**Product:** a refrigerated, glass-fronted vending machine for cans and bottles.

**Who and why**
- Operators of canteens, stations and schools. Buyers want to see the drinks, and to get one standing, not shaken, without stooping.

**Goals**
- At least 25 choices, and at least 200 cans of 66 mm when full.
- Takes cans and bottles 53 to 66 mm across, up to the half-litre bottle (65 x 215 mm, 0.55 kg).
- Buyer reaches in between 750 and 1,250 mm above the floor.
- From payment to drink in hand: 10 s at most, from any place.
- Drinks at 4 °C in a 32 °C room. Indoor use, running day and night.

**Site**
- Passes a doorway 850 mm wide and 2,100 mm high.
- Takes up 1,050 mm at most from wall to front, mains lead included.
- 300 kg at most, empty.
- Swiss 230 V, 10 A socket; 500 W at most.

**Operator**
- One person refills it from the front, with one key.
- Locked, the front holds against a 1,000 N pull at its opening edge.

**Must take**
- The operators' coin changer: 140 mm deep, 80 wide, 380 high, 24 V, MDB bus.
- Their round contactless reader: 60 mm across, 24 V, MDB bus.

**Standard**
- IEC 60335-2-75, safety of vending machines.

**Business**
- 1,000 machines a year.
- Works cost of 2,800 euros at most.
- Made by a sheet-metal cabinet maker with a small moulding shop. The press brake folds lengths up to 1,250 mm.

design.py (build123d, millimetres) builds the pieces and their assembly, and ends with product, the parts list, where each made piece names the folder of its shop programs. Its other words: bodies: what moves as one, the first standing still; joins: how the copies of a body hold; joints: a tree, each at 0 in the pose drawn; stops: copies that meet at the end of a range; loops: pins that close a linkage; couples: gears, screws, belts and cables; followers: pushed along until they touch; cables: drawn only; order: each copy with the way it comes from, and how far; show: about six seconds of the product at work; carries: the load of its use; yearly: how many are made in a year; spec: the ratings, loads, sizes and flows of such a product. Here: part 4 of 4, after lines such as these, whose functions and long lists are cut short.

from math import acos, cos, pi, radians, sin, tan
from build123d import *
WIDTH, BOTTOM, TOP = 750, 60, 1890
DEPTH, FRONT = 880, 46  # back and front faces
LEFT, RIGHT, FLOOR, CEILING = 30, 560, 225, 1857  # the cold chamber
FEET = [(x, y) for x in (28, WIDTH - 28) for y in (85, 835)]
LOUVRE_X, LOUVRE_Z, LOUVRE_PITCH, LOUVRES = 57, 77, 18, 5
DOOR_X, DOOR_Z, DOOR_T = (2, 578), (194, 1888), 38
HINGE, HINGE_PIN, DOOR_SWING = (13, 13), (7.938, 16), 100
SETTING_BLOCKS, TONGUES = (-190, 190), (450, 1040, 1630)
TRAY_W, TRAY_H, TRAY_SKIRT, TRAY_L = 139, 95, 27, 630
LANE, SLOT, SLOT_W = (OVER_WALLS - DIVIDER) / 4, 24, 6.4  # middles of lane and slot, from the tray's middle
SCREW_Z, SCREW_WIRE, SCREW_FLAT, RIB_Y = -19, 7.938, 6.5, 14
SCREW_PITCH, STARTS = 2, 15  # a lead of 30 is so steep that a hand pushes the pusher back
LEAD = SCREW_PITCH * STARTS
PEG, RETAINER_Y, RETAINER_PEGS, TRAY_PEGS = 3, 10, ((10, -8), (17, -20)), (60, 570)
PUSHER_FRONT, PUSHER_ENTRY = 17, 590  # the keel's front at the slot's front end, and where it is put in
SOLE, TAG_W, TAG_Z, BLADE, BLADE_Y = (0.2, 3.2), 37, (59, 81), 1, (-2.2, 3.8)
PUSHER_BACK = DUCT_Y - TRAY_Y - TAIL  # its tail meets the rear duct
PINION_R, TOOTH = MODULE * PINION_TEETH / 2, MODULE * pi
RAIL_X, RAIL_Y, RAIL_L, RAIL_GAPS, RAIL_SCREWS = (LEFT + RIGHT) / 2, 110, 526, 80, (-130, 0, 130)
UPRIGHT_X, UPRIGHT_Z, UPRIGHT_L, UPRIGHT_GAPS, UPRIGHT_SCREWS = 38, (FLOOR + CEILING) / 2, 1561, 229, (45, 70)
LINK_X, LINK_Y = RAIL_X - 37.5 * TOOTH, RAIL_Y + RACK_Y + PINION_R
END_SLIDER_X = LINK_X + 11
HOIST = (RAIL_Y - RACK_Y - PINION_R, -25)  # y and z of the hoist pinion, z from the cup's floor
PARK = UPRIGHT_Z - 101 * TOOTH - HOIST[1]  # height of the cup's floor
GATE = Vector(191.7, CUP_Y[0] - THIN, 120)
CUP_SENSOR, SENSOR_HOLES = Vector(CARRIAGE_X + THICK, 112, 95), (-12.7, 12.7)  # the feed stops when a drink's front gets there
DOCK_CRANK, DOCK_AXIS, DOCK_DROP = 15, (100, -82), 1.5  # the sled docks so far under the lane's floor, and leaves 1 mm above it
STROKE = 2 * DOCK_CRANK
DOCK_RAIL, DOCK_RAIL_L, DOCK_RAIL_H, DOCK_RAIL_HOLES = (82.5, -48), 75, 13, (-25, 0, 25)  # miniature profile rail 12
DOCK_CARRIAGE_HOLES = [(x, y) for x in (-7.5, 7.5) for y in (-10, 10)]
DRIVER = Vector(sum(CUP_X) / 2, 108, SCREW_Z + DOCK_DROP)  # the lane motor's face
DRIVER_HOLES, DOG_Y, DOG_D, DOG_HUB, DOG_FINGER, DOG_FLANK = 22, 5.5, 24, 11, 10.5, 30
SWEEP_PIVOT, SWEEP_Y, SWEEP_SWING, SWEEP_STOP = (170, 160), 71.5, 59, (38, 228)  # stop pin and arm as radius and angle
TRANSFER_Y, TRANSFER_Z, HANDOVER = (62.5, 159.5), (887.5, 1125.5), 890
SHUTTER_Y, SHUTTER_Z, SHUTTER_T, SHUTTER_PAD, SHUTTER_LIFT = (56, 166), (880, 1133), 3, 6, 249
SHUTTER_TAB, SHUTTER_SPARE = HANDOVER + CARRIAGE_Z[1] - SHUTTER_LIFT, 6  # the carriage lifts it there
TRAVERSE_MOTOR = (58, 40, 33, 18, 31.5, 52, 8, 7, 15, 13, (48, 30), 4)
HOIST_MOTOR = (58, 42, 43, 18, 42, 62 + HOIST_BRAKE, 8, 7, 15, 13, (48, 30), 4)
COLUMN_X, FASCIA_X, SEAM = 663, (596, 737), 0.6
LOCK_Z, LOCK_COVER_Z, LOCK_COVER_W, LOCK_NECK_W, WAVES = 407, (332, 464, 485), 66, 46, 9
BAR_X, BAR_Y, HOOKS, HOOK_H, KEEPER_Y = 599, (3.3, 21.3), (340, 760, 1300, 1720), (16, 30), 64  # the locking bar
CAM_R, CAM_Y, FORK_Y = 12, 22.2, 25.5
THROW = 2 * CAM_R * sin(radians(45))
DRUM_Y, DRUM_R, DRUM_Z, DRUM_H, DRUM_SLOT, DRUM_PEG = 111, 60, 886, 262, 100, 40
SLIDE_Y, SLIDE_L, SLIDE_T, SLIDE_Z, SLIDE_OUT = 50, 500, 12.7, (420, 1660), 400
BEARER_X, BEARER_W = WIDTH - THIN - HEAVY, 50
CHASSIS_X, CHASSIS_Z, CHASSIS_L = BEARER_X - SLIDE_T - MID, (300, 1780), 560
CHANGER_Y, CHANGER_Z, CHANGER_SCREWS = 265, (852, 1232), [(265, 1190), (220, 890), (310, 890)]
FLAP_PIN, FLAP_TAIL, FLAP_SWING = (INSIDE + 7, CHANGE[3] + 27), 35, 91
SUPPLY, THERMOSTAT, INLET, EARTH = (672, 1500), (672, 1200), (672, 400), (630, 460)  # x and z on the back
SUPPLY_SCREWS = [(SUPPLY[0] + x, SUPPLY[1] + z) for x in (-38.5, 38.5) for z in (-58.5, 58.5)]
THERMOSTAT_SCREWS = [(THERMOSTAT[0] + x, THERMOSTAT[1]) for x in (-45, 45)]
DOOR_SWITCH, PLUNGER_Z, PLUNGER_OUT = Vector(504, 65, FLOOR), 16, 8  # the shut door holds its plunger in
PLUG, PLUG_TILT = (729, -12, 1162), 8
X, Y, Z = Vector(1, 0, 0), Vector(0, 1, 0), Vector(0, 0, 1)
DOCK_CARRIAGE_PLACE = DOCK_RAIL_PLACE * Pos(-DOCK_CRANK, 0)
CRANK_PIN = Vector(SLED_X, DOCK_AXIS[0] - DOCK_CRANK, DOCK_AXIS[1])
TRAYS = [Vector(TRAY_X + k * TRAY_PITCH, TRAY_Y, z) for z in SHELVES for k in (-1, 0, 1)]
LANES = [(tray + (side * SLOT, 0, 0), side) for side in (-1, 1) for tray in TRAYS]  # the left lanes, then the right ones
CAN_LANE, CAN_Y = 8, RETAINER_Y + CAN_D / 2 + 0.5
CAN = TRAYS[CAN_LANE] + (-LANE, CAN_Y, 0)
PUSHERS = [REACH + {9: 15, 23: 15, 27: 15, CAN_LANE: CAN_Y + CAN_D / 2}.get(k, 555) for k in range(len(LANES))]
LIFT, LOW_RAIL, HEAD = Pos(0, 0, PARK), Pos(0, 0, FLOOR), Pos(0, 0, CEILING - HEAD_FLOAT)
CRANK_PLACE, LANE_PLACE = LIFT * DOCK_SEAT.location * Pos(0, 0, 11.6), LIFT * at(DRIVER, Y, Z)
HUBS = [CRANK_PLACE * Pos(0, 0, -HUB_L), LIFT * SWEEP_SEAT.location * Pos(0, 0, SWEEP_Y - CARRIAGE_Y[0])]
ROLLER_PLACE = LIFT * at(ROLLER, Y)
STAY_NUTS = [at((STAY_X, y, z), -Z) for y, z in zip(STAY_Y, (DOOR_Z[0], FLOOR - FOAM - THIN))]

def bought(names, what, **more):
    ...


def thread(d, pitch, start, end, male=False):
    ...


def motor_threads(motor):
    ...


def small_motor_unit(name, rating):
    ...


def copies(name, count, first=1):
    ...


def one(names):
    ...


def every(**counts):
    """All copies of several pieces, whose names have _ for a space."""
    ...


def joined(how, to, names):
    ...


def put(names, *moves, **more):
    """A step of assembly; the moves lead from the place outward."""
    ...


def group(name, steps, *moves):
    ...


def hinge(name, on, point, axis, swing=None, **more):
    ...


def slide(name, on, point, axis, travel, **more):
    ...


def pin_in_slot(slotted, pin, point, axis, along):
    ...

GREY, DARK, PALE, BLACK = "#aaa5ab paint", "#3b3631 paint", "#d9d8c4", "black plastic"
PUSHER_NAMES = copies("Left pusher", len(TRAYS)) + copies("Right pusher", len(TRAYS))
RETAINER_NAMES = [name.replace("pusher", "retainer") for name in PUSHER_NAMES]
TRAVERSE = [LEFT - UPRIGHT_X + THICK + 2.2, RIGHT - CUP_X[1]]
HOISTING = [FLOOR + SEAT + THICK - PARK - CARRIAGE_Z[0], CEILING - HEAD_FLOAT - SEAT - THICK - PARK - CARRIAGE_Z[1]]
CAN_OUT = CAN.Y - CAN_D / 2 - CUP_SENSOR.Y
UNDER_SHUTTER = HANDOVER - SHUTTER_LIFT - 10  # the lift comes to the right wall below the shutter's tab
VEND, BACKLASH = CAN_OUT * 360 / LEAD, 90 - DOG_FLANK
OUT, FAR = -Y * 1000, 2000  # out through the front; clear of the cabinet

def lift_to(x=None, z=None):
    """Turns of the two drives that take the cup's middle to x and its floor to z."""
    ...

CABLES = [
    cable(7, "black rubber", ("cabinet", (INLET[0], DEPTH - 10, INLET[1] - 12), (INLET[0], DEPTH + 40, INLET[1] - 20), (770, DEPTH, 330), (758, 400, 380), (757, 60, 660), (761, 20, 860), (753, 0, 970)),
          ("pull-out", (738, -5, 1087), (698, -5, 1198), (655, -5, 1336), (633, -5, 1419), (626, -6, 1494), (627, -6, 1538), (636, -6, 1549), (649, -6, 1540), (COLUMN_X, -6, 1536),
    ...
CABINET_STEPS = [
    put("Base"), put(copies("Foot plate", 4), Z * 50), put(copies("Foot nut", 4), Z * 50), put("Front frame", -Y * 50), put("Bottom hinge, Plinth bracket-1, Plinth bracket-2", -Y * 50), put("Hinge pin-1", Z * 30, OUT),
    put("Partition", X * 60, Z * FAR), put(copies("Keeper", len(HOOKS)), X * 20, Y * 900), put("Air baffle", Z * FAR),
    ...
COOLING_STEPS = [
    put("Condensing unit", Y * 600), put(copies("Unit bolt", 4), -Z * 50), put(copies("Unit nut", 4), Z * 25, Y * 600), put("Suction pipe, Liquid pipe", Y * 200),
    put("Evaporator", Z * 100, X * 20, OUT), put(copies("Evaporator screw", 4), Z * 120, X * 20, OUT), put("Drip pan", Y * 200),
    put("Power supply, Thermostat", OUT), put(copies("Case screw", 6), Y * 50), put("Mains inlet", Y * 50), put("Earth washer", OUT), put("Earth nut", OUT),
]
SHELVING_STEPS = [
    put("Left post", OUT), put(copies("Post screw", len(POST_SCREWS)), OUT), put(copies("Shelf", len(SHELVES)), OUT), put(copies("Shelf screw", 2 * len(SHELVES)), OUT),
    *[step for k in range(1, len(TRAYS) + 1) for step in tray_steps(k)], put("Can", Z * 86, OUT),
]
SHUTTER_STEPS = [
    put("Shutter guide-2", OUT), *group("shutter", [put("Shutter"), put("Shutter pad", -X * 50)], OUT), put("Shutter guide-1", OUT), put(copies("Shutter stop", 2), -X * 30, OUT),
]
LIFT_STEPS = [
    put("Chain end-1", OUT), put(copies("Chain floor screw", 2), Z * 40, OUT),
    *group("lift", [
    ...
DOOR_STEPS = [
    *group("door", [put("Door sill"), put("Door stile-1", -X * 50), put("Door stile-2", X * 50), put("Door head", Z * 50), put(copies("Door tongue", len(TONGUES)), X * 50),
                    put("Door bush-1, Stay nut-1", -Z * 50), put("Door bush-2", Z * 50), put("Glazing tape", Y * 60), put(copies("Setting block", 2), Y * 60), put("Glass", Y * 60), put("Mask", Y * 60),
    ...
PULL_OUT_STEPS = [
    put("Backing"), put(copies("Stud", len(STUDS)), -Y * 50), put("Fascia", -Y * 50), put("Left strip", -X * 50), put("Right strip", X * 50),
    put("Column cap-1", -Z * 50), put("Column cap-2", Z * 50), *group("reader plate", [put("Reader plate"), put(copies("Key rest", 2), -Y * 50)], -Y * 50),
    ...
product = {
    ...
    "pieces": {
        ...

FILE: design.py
        **bought("Stud, Earth stud", "STUD M4x10"), **bought("Stud nut, Earth nut", "ISO4032 M4"), **bought("Standoff, Crank pin, Sweep pin, Cam pin", "STANDOFF M3x8"),
        **bought("Earth washer", "toothed lock washer M4 DIN 6798", material="zinc steel", finish="zinc steel"),
        **bought("Door switch, Door plunger", "door interlock switch with sprung plunger, two poles, 24 V 10 A", material="PA6 V0", finish=BLACK),

        **bought("Foot nut", "weld nut M12 DIN 929", material="mild steel S235", finish="steel", threads=[thread(12, 1.75, (0, 0, 0), (0, 0, 10.8))]),

        **bought("Foot", "levelling foot M12 x 60, base 50, 450 kg", material="zinc steel", finish="zinc steel", grams=90, threads=[thread(12, 1.75, (0, 0, 23), (0, 0, 83), True)]),
        **bought("Door bush, Link bush, Drum bush", "flanged plain bush 8 x 10 x 5.5, flange 15, plastic, oversize for an H7 hole", material="PA6", finish="grey plastic"),
        **bought("Insulation", "two-part polyurethane resin for rigid insulation, 40 kg/m3", material="polyurethane", finish="#e0d090 plastic", grams=7000),
        **bought("Grommet, Deck grommet", "rubber grommet for a 20 mm hole, bore 15, 1.2 mm panel", material="rubber", finish="black rubber", flexible=True),
        **bought("Glass", "toughened insulating glass 4-12-4, 532 x 1650", material="glass", finish="clear", grams=17600),
        **bought("Glazing tape", "structural glazing tape 9 x 1", material="foam", finish="black rubber"),
        **bought("Door gasket", "magnetic refrigerator door gasket 572 x 1690", material="rubber", finish="black rubber", grams=500),
        **bought("Aerial", "mobile radio puck aerial 65 mm, M12 stud", material="ABS", finish=BLACK, grams=80, threads=[thread(12, 1, (0, 0, 0), (0, 0, -12), True)]),
        **bought("Aerial nut", "ISO4035 M12x1"), **bought("Foot jam nut", "ISO4035 M12"), **bought("Sensor nut", "ISO4035 M5x0.5"),
        **bought("Condensing unit", "refrigeration condensing unit R134a, 230 V, 380 W at -10 C, 205 W input", material="copper", finish="black steel", grams=13500),
        **bought("Evaporator", "forced-air evaporator with capillary, drip tray and fan 230 V 25 W", material="copper", finish="aluminium", grams=3200),
        **bought("Can", "drink can 250 ml", material="aluminium", finish="#a3123a paint", grams=270),
        **bought("Lamp", "self-adhesive LED light bar 24 V 7 W", material="PC", finish="white, lit", grams=60),
        **bought("Traverse motor", "worm gear motor 24 V 100 rpm, 0.65 N m, 58 x 40, two 8 mm shafts, encoder", material="zinc alloy", finish="zinc alloy", grams=390, threads=motor_threads(TRAVERSE_MOTOR)),

        **bought("Traverse shaft", "worm gear motor 24 V 100 rpm, 0.65 N m, 58 x 40, two 8 mm shafts, encoder", material="steel", finish="steel"),
        **bought("Hoist motor", "worm gear motor 24 V 180 rpm, 2.5 N m, 58 x 42, shaft 8 mm, encoder, spring-applied brake", material="zinc alloy", finish="zinc alloy", grams=820, threads=motor_threads(HOIST_MOTOR)),
        **bought("Hoist shaft", "worm gear motor 24 V 180 rpm, 2.5 N m, 58 x 42, shaft 8 mm, encoder, spring-applied brake", material="steel", finish="steel"),
        **small_motor_unit("Small", "30 rpm, 0.5 N m"), **small_motor_unit("Sweep", "10 rpm, 1 N m"), **small_motor_unit("Dock", "60 rpm, 0.28 N m"),
        **bought("Lane motor", "planetary gear motor 28 mm, 24 V, 150 rpm, 0.4 N m", material="steel", finish="steel", grams=170,
                 threads=[thread(3, 0.5, p.position, p.position - Z * 5) for p in PolarLocations(DRIVER_HOLES / 2, 4, 45)]),
        **bought("Lane shaft", "planetary gear motor 28 mm, 24 V, 150 rpm, 0.4 N m", material="steel", finish="steel"),
        **bought("Dock rail", "profile rail and carriage miniature 12, standard, 75 long, 2.84 kN", material="stainless steel 420", finish="ground steel", grams=49),
        **bought("Dock carriage", "profile rail and carriage miniature 12, standard, 75 long, 2.84 kN", material="stainless steel 420", finish="ground steel", grams=34,
                 threads=[thread(3, 0.5, (x, y, DOCK_RAIL_H), (x, y, DOCK_RAIL_H - 3.5)) for x, y in DOCK_CARRIAGE_HOLES]),
        **bought("Cup sensor, Port sensor", "reflex light sensor with background suppression, 24 V, NPN, range set from 30 to 300 mm", material="ABS", finish=BLACK, grams=15,
                 threads=[thread(3, 0.5, (x, 0, 0), (x, 0, 10)) for x in SENSOR_HOLES]),
        **bought("Link shaft", "D-profile shafting 8 mm, cut to length", material="stainless steel 303", finish="steel"),
        **bought("Coupling", "rigid clamp coupling 8 x 8", material="aluminium", finish="aluminium"),
        **bought("Home sensor", "inductive proximity sensor M5 x 0.5, 24 V, NPN, range 2.5 mm", material="stainless steel 303", finish="steel", threads=[thread(5, 0.5, (0, 0, -18), (0, 0, 4), True)]),
        **bought("Cabinet rail, Drawer rail", "ball-bearing drawer slide 45 x 500, opens 400, with disconnect, 45 kg", material="zinc steel", finish="zinc steel", grams=360),
        **bought("Lock barrel", "cam lock 19 x 20", material="zinc die-cast", finish="chrome", threads=[thread(19, 1, (0, 0, 0), (0, 0, -20), True)]),
        **bought("Lock plug", "cam lock 19 x 20", material="zinc die-cast", finish="chrome", threads=[thread(4, 0.7, (0, 0, -22), (0, 0, -15))]),
        **bought("Lock nut", "lock nut M19 x 1", material="zinc steel", finish="zinc steel", threads=[thread(19, 1, (0, 0, 0), (0, 0, 3))]),
        **bought("Display", "panel display 16 x 2, 5 V", material="ABS", finish=BLACK, grams=60),
        **bought("Display screen", "panel display 16 x 2, 5 V", material="glass", finish="#1c2140, lit"),
        **bought("Key reader", "contactless payment key reader 60 mm, 24 V, MDB", material="ABS", finish="#3a3230 plastic", grams=70),
        **bought("Keypad", "self-adhesive matrix keypad, 12 keys", material="PC", finish="#2b1c1e plastic"),
        **bought("Keys", "self-adhesive matrix keypad, 12 keys", material="PC", finish="white plastic"),
        **bought("Coin changer", "coin changer with four tubes, 24 V, MDB", material="ABS", finish="grey plastic", grams=2300,
                 threads=[thread(4, 0.7, (CHASSIS_X, y, z), (CHASSIS_X - 10, y, z)) for y, z in CHANGER_SCREWS]),
        **bought("Power supply", "enclosed power supply 230 V to 24 V 150 W, 6.5 A, 159 x 97 x 30", material="aluminium", finish="aluminium", grams=480,
                 threads=[thread(3, 0.5, (x - SUPPLY[0], z - SUPPLY[1], 0), (x - SUPPLY[0], z - SUPPLY[1], 4)) for x, z in SUPPLY_SCREWS]),
        **bought("Thermostat", "electronic refrigeration thermostat 230 V 16 A with probe, fan relay and isolated low-voltage door input", material="PC-ABS V0", finish="grey plastic", grams=180,
                 threads=[thread(3, 0.5, (x - THERMOSTAT[0], 0, 0), (x - THERMOSTAT[0], 0, 4)) for x, _ in THERMOSTAT_SCREWS]),
        **bought("Mains inlet", "IEC appliance inlet C14 with switch, filter and fuse, 230 V 10 A, snap-in", material="PA6 V0", finish=BLACK, grams=60),
        **bought("Plug", "Swiss mains plug type 12, 10 A, with cord 3 x 1 mm2", material="PVC", finish=BLACK, grams=35),
    },
    "bodies": {
        "cabinet": ["Base-1"],
        "door": one("Door sill, Door head, Glazing tape, Glass, Mask, Door gasket, Stay nut-1, Stay screw-1")
        + every(Door_stile=2, Door_tongue=3, Door_bush=2, Setting_block=2, Side_bead=2, Cross_bead=2, Bead_screw=12),
        "stay": ["Stay-1"], "plunger": ["Door plunger-1"], "shutter": one("Shutter, Shutter pad"),
        "pull-out": one("Fascia, Backing, Left strip, Right strip, Reader plate, Note blank, Coin plate, Lock cover, Lock barrel, Lock nut, Display, Display screen, Key reader, Keypad bezel, Keypad, Keys, "
                        "Port bezel, Port frame, Port wall, Port floor, Drum bush, Port sensor, Small motor, Chassis, Coin chute, Change chute, Flap pin, Coin changer, Cash holder, Cash box, Board")
        + every(Column_cap=2, Key_rest=2, Bar_guide=4, Stud=8, Stud_nut=8, Port_screw=4, Drum_motor_screw=4, Port_sensor_screw=2, Drawer_rail=2, Drawer_rail_screw=6,
                Changer_screw=3, Cash_holder_screw=2, Standoff=4, Board_screw=4),
        "lock": one("Lock plug, Lock cam, Cam pin, Cam screw"), "lock bar": ["Lock bar-1"], "can": ["Can-1"], "plug": ["Plug-1"], "flap": ["Change flap-1"], "drum": one("Drum, Drum floor, Small shaft"),
        "traverse": one("Upright, Upright foot, Upright head, Traverse motor, Link bush, Slider-1, Head slider") + copies("Slider screw", 2, 7) + copies("Chain end", 2, 2) + copies("Chain screw", 4)
        + every(Upright_screw=4, Slider_screw=2, Home_sensor=2, Sensor_nut=2, Traverse_screw=4),
        "traverse drive": one("Traverse shaft, Coupling, Link shaft, Pinion-1, Pinion-2"),
        "hoist": one("Carriage, Dock bracket, Cup wall, Cup sensor, Hoist motor, Dock motor, Dock rail, Sweep motor, Slider-2, Slider-3, Chain end-4") + copies("Slider screw", 4, 3) + copies("Chain screw", 2, 5)
        + every(Hoist_screw=4, Dock_motor_screw=4, Dock_rail_screw=3, Sweep_motor_screw=4, Cup_sensor_screw=2),
        "hoist drive": one("Hoist shaft, Hoist pinion, Pinion plate"), "dock crank": one("Dock shaft, Hub-1, Set screw-1, Dock crank, Crank pin"),
        "sled": one("Sled, Cup floor, Dock carriage, Lane motor") + every(Sled_screw=4, Lane_motor_screw=4), "lane drive": one("Lane shaft, Lane dog"),
        "sweep": one("Sweep shaft, Hub-2, Set screw-2, Sweep, Sweep pin, Roller pin, Roller washer"), "roller": ["Roller-1"], "gate": ["Cup gate-1"],
        **{f"screw {k}": [f"Lane screw-{k}", f"Lane wheel-{k}"] for k in range(1, len(LANES) + 1)},
        **{f"pusher {k}": [name] for k, name in enumerate(PUSHER_NAMES, 1)},
        **{f"retainer {k}": [name] for k, name in enumerate(RETAINER_NAMES, 1)},
    },
    "joins": [
        *joined("weld", "Liner floor", "Liner left, Liner right, Liner back"), *joined("weld", "Liner left", "Liner back, Side duct, Rear duct"),
        *joined("weld", "Liner right", "Liner back, Right post, Rear duct"),
        *joined("weld", "Front frame", "Underbody, Partition, Base, Side-1, Side-2, Bottom hinge, Plinth bracket-1, Plinth bracket-2"),
        *joined("weld", "Partition", ["Underbody-1", *copies("Keeper", len(HOOKS))]), *joined("weld", "Side-2", "Slide bearer-1, Slide bearer-2, Side post, Top, Base, Back"),
        *joined("weld", "Side post", copies("Slide bearer", 2)), *joined("weld", "Side-1", "Top, Base, Back"), *joined("weld", "Base", copies("Foot plate", 4)),
        *[[f"Foot nut-{k}", f"Foot plate-{k}", "weld"] for k in range(1, len(FEET) + 1)], *joined("weld", "Air baffle", "Base, Partition, Underbody"),
        *joined("weld", "Plinth", every(Bottom_louvre=1, Louvre=LOUVRES - 1)), *joined("weld", "Bottom hinge", "Hinge pin-1"), *joined("weld", "Top hinge", "Hinge pin-2"),
        *joined("glue", "Insulation", "Liner floor, Liner back, Liner left, Liner right, Underbody, Side-1, Partition, Back, Transfer sleeve"),
        *joined("glue", "Liner left", "Side breaker-1"), *joined("glue", "Liner floor", "Cross breaker-1"), *joined("glue", "Liner back", "Cross breaker-2"),
        *joined("glue", "Liner right", "Side breaker-2, Lamp, Shutter guide-1, Shutter guide-2"), *joined("glue", "Shutter", "Shutter pad"), *joined("rests", "Base", "Drip pan"),
        *joined("snap", "Back", "Fill plug"), *joined("snap", "Liner back", copies("Ceiling plug", 2)), *joined("snap", "Liner floor", "Deck grommet-1"), *joined("snap", "Underbody", "Deck grommet-2"),
        *joined("crimp", "Door sill", "Stay nut-1"), *joined("crimp", "Underbody", "Stay nut-2"),
        *joined("press", "Back", "Earth stud"), *joined("snap", "Back", "Mains inlet"),
        *joined("snap", "Liner right", "Grommet-1"), *joined("snap", "Partition", "Grommet-2, Grommet-3"),
        *joined("solder", "Condensing unit", "Suction pipe, Liquid pipe"), *joined("solder", "Evaporator", "Suction pipe, Liquid pipe"),
        *joined("weld", "Door sill", copies("Door stile", 2)), *joined("weld", "Door head", copies("Door stile", 2)), *joined("weld", "Door stile-2", copies("Door tongue", len(TONGUES))),
        *joined("press", "Door sill", "Door bush-1"), *joined("press", "Door head", "Door bush-2"),
        *joined("glue", "Door stile-1", "Glazing tape, Door gasket"), *joined("glue", "Glass", "Glazing tape, Mask"), *joined("glue", "Door sill", copies("Setting block", 2)),
        *[[f"Tray-{k + 1}", f"Shelf-{k // 3 + 1}", "rests"] for k in range(len(TRAYS))],
        *[[f"{side} retainer-{k}", f"Tray-{k}", "glue"] for side in ("Left", "Right") for k in range(1, len(TRAYS) + 1)],
        *[[f"Lane wheel-{k}", f"Lane screw-{k}", "press"] for k in range(1, len(LANES) + 1)],
        *joined("press", "Traverse shaft", "Pinion-1"), *joined("press", "Link shaft", "Pinion-2"), *joined("press", "Hoist shaft", "Hoist pinion"), *joined("press", "Hoist pinion", "Pinion plate"), *joined("glue", "Hoist shaft", "Pinion plate"), *joined("press", "Lane shaft", "Lane dog"),
        *joined("clamp", "Coupling", "Traverse shaft, Link shaft"), *joined("press", "Upright head", "Link bush"), *joined("weld", "Carriage", "Dock bracket, Cup wall"),
        *joined("weld", "Sled", "Cup floor"), *joined("weld", "Dock crank", "Hub-1"), *joined("press", "Dock crank", "Crank pin"), *joined("glue", "Cup wall", "Cup gate"),
        *joined("weld", "Sweep", "Hub-2, Roller pin"), *joined("press", "Roller pin", "Roller washer"), *joined("press", "Sweep", "Sweep pin"), *joined("press", "Lock cam", "Cam pin"),
        *joined("press", "Small shaft", "Drum"), *joined("glue", "Drum", "Drum floor"), *joined("press", "Port floor", "Drum bush"), *joined("rests", "Cash holder", "Cash box"),
        *joined("weld", "Backing", copies("Bar guide", len(HOOKS))), *joined("weld", "Left strip", copies("Bar guide", len(HOOKS))),
        *joined("weld", "Backing", "Fascia, Reader plate, Note blank, Coin plate, Lock cover, Chassis, Coin chute, Change chute"),
        *joined("weld", "Fascia", "Left strip, Right strip, Column cap-1, Column cap-2"), *joined("weld", "Reader plate", copies("Key rest", 2)), *joined("weld", "Port frame", "Port wall"),
        *joined("press", "Backing", copies("Stud", 8)), *joined("press", "Chassis", copies("Standoff", 4)), *joined("press", "Change chute", "Flap pin"), *joined("glue", "Keypad bezel", "Keypad"),
        *joined("glue", "Display", "Display screen"),
    ],
    "joints": [
        slide("traverse", "cabinet", (END_SLIDER_X, RAIL_Y, FLOOR), X, TRAVERSE),
        hinge("traverse drive", "traverse", (LINK_X, LINK_Y, FLOOR), Z, [-v / PINION_R * 180 / pi for v in TRAVERSE[::-1]], holds_by=["Traverse motor-1", "Traverse shaft-1"]),
        slide("hoist", "traverse", (UPRIGHT_X, RAIL_Y, PARK), Z, HOISTING),
        hinge("hoist drive", "hoist", (UPRIGHT_X, HOIST[0], PARK + HOIST[1]), -X, [v / PINION_R * 180 / pi for v in HOISTING], holds_by=["Hoist motor-1", "Hoist shaft-1"]),
        hinge("dock crank", "hoist", CRANK_PLACE.position, X, [0, 180], holds_by=["Dock motor-1", "Dock shaft-1"]),
        slide("sled", "hoist", (LIFT * DOCK_CARRIAGE_PLACE).position, Y, [0, STROKE]),
        hinge("lane drive", "sled", LANE_PLACE.position, Y),  # its dog turns the wheel of whichever lane the sled docks at
        slide("can", "cabinet", CAN, -Y, [0, CAN_OUT + STROKE], loose=True),
        hinge("sweep", "hoist", HUBS[1].position, -Y, [0, SWEEP_SWING], holds_by=["Sweep motor-1", "Sweep shaft-1"]),
        hinge("roller", "sweep", ROLLER_PLACE.position, Y),
        hinge("gate", "hoist", GATE + (-sum(BLADE_Y) / 2, -BLADE / 2, PARK - TAG_Z[0]), -Z, [0, 85], flexes="Cup gate-1"),
        slide("shutter", "cabinet", (RIGHT, sum(SHUTTER_Y) / 2, SHUTTER_Z[0]), Z, [0, SHUTTER_LIFT + SHUTTER_SPARE]),
        slide("plunger", "cabinet", DOOR_SWITCH + Z * PLUNGER_Z, -Y, [0, PLUNGER_OUT]),
        slide("pull-out", "cabinet", (BEARER_X, SLIDE_Y, SLIDE_Z[0]), -Y, [0, SLIDE_OUT]),
        hinge("lock", "pull-out", (COLUMN_X, 0, LOCK_Z), Y, [0, 90]),
        slide("lock bar", "pull-out", (BAR_X, BAR_Y[1], LOCK_Z), Z, [0, THROW]),
        {**hinge("plug", "pull-out", PLUG, Z, slack=True), "type": "ball"},
        hinge("flap", "pull-out", (COLUMN_X, *FLAP_PIN), X, [0, FLAP_SWING], holds_by="hand"),
        hinge("drum", "pull-out", (COLUMN_X, DRUM_Y, DRUM_Z), Z, [0, 180], holds_by=["Small motor-1", "Small shaft-1"]),
        hinge("door", "cabinet", (*HINGE, DOOR_Z[0]), -Z, [0, DOOR_SWING], after={"pull-out": SLIDE_OUT}),
        hinge("stay", "door", STAY_NUTS[0].position, Z),
        *[hinge(f"screw {k}", "cabinet", p + Z * SCREW_Z, Y, [(y - end) * 360 / LEAD for end in (PUSHER_BACK, PUSHER_FRONT)]) for k, ((p, _), y) in enumerate(zip(LANES, PUSHERS), 1)],
        *[slide(f"pusher {k}", "cabinet", p + Y * y, -Y, [y - PUSHER_BACK, y - PUSHER_FRONT]) for k, ((p, _), y) in enumerate(zip(LANES, PUSHERS), 1)],
        *[hinge(f"retainer {k}", "cabinet", p + (side * (TRAY_W / 2 - SLOT), RETAINER_Y + BLADE_Y[1], TAG_Z[0]), Z * side, [0, 85], flexes=name) for k, ((p, side), name) in enumerate(zip(LANES, RETAINER_NAMES), 1)],
    ],
    "loops": [
        pin_in_slot("sled", "dock crank", CRANK_PIN + Z * PARK, X, Z), pin_in_slot("stay", "cabinet", STAY_NUTS[1].position, Z, Y),
        pin_in_slot("lock bar", "lock", (COLUMN_X - THROW / 2, FORK_Y, LOCK_Z - THROW / 2), Y, X),
    ],
    "couples": [
        {"follows": "traverse", "drive": "traverse drive", "ratio": -PINION_R * pi / 180, "between": ["Guide rail-1", "Pinion-1"]},
        {"follows": "hoist", "drive": "hoist drive", "ratio": PINION_R * pi / 180, "between": ["Upright-1", "Hoist pinion-1"]},
        *[{"follows": f"pusher {k}", "drive": f"screw {k}", "ratio": LEAD / 360, "starts": STARTS, "between": [name, f"Lane screw-{k}"]} for k, name in enumerate(PUSHER_NAMES, 1)],
    ],
    "order": [*CABINET_STEPS, *COOLING_STEPS, *SHELVING_STEPS, *SHUTTER_STEPS, *LIFT_STEPS, *DOOR_STEPS,
              put(copies("Cabinet rail", 2), OUT), put(copies("Cabinet rail screw", 6), -X * 30, Z * 60, OUT), *group("pull-out", PULL_OUT_STEPS, OUT), put("Plug", -Y * 50)],
    "followers": [
        *[{"joint": f"retainer {k}", "between": [name, PUSHER_NAMES[k - 1]] + ["Can-1"] * (k == CAN_LANE + 1), "toward": -1} for k, name in enumerate(RETAINER_NAMES, 1)],
        {"joint": "shutter", "between": one("Shutter, Carriage"), "toward": -1}, {"joint": "plunger", "between": one("Door plunger, Mask"), "toward": 1},
    ],

    "stops": [
        {"joint": "traverse", "at": TRAVERSE[0], "between": one("Upright screw, Liner left")}, {"joint": "traverse", "at": TRAVERSE[1], "between": one("Cup floor, Liner right")},
        {"joint": "hoist", "at": HOISTING[0], "between": one("Carriage, Upright foot")}, {"joint": "hoist", "at": HOISTING[1], "between": one("Carriage, Upright head")},
        *[{"joint": joint, "at": end, "between": one(pair)} for end, joint, pair in (
            (0, "sweep", "Sweep pin, Carriage"), (SWEEP_SWING, "sweep", "Sweep pin, Carriage"), (0, "drum", "Drum, Port frame"), (180, "drum", "Drum, Port frame"),
            (0, "dock crank", "Crank pin, Sled"), (180, "dock crank", "Crank pin, Sled"), (0, "lock bar", "Lock bar, Bar guide"), (THROW, "lock bar", "Lock bar, Keeper"),
            (0, "shutter", "Shutter, Shutter stop-1"), (SHUTTER_LIFT + SHUTTER_SPARE, "shutter", "Shutter, Shutter stop-2"), (DOOR_SWING, "door", "Stay, Stay screw-2"))],
    ],
    "cables": CABLES,
    "carries": [{"on": [f"Tray-{k}" for k in (7, 8, 9)], "newtons": 300}],
    "spec": {
        "size": [WIDTH, DEPTH, TOP], "volts": 230, "watts": 400,
        "work": [{"drive": "hoist drive", "by": "motor", "out": "hoist", "travel": 1040, "newtons": 9, "rated": 2500},
                 {"drive": "traverse drive", "by": "motor", "out": "traverse", "travel": 360, "newtons": 5, "rated": 650},
                 {"drive": "dock crank", "by": "motor", "out": "sled", "travel": STROKE, "newtons": 5, "rated": 280},
                 {"drive": "screw 9", "by": "motor", "out": "pusher 9", "travel": 400, "newtons": 20, "rated": 400}],
    },

    "show": [
        {"light": True, "seconds": 0.2}, {"move": {**lift_to(DRIVER.X + TRAVERSE[1] - 1, UNDER_SHUTTER), "drum": 90}, "seconds": 0.8}, {"move": lift_to(z=HANDOVER), "seconds": 0.5},
        {"move": {"sweep": SWEEP_SWING}, "seconds": 0.5}, {"move": {"sweep": 0}, "seconds": 0.3}, {"move": {**lift_to(z=UNDER_SHUTTER), "drum": 180}, "seconds": 0.6},
        {"move": lift_to(x=LANES[CAN_LANE][0].X), "seconds": 0.3}, {"move": lift_to(z=CAN.Z - DOCK_DROP), "seconds": 0.6},
        {"move": {"dock crank": 180}, "seconds": 0.4}, {"move": {"lane drive": BACKLASH}, "seconds": 0.1},
        {"move": {"lane drive": BACKLASH + VEND, f"screw {CAN_LANE + 1}": VEND, "can": CAN_OUT}, "seconds": 0.9}, {"move": {"lane drive": VEND}, "seconds": 0.1},
        {"move": lift_to(z=CAN.Z), "seconds": 0.1}, {"move": {"dock crank": 0, "can": CAN_OUT + STROKE}, "seconds": 0.5},
    ],
}
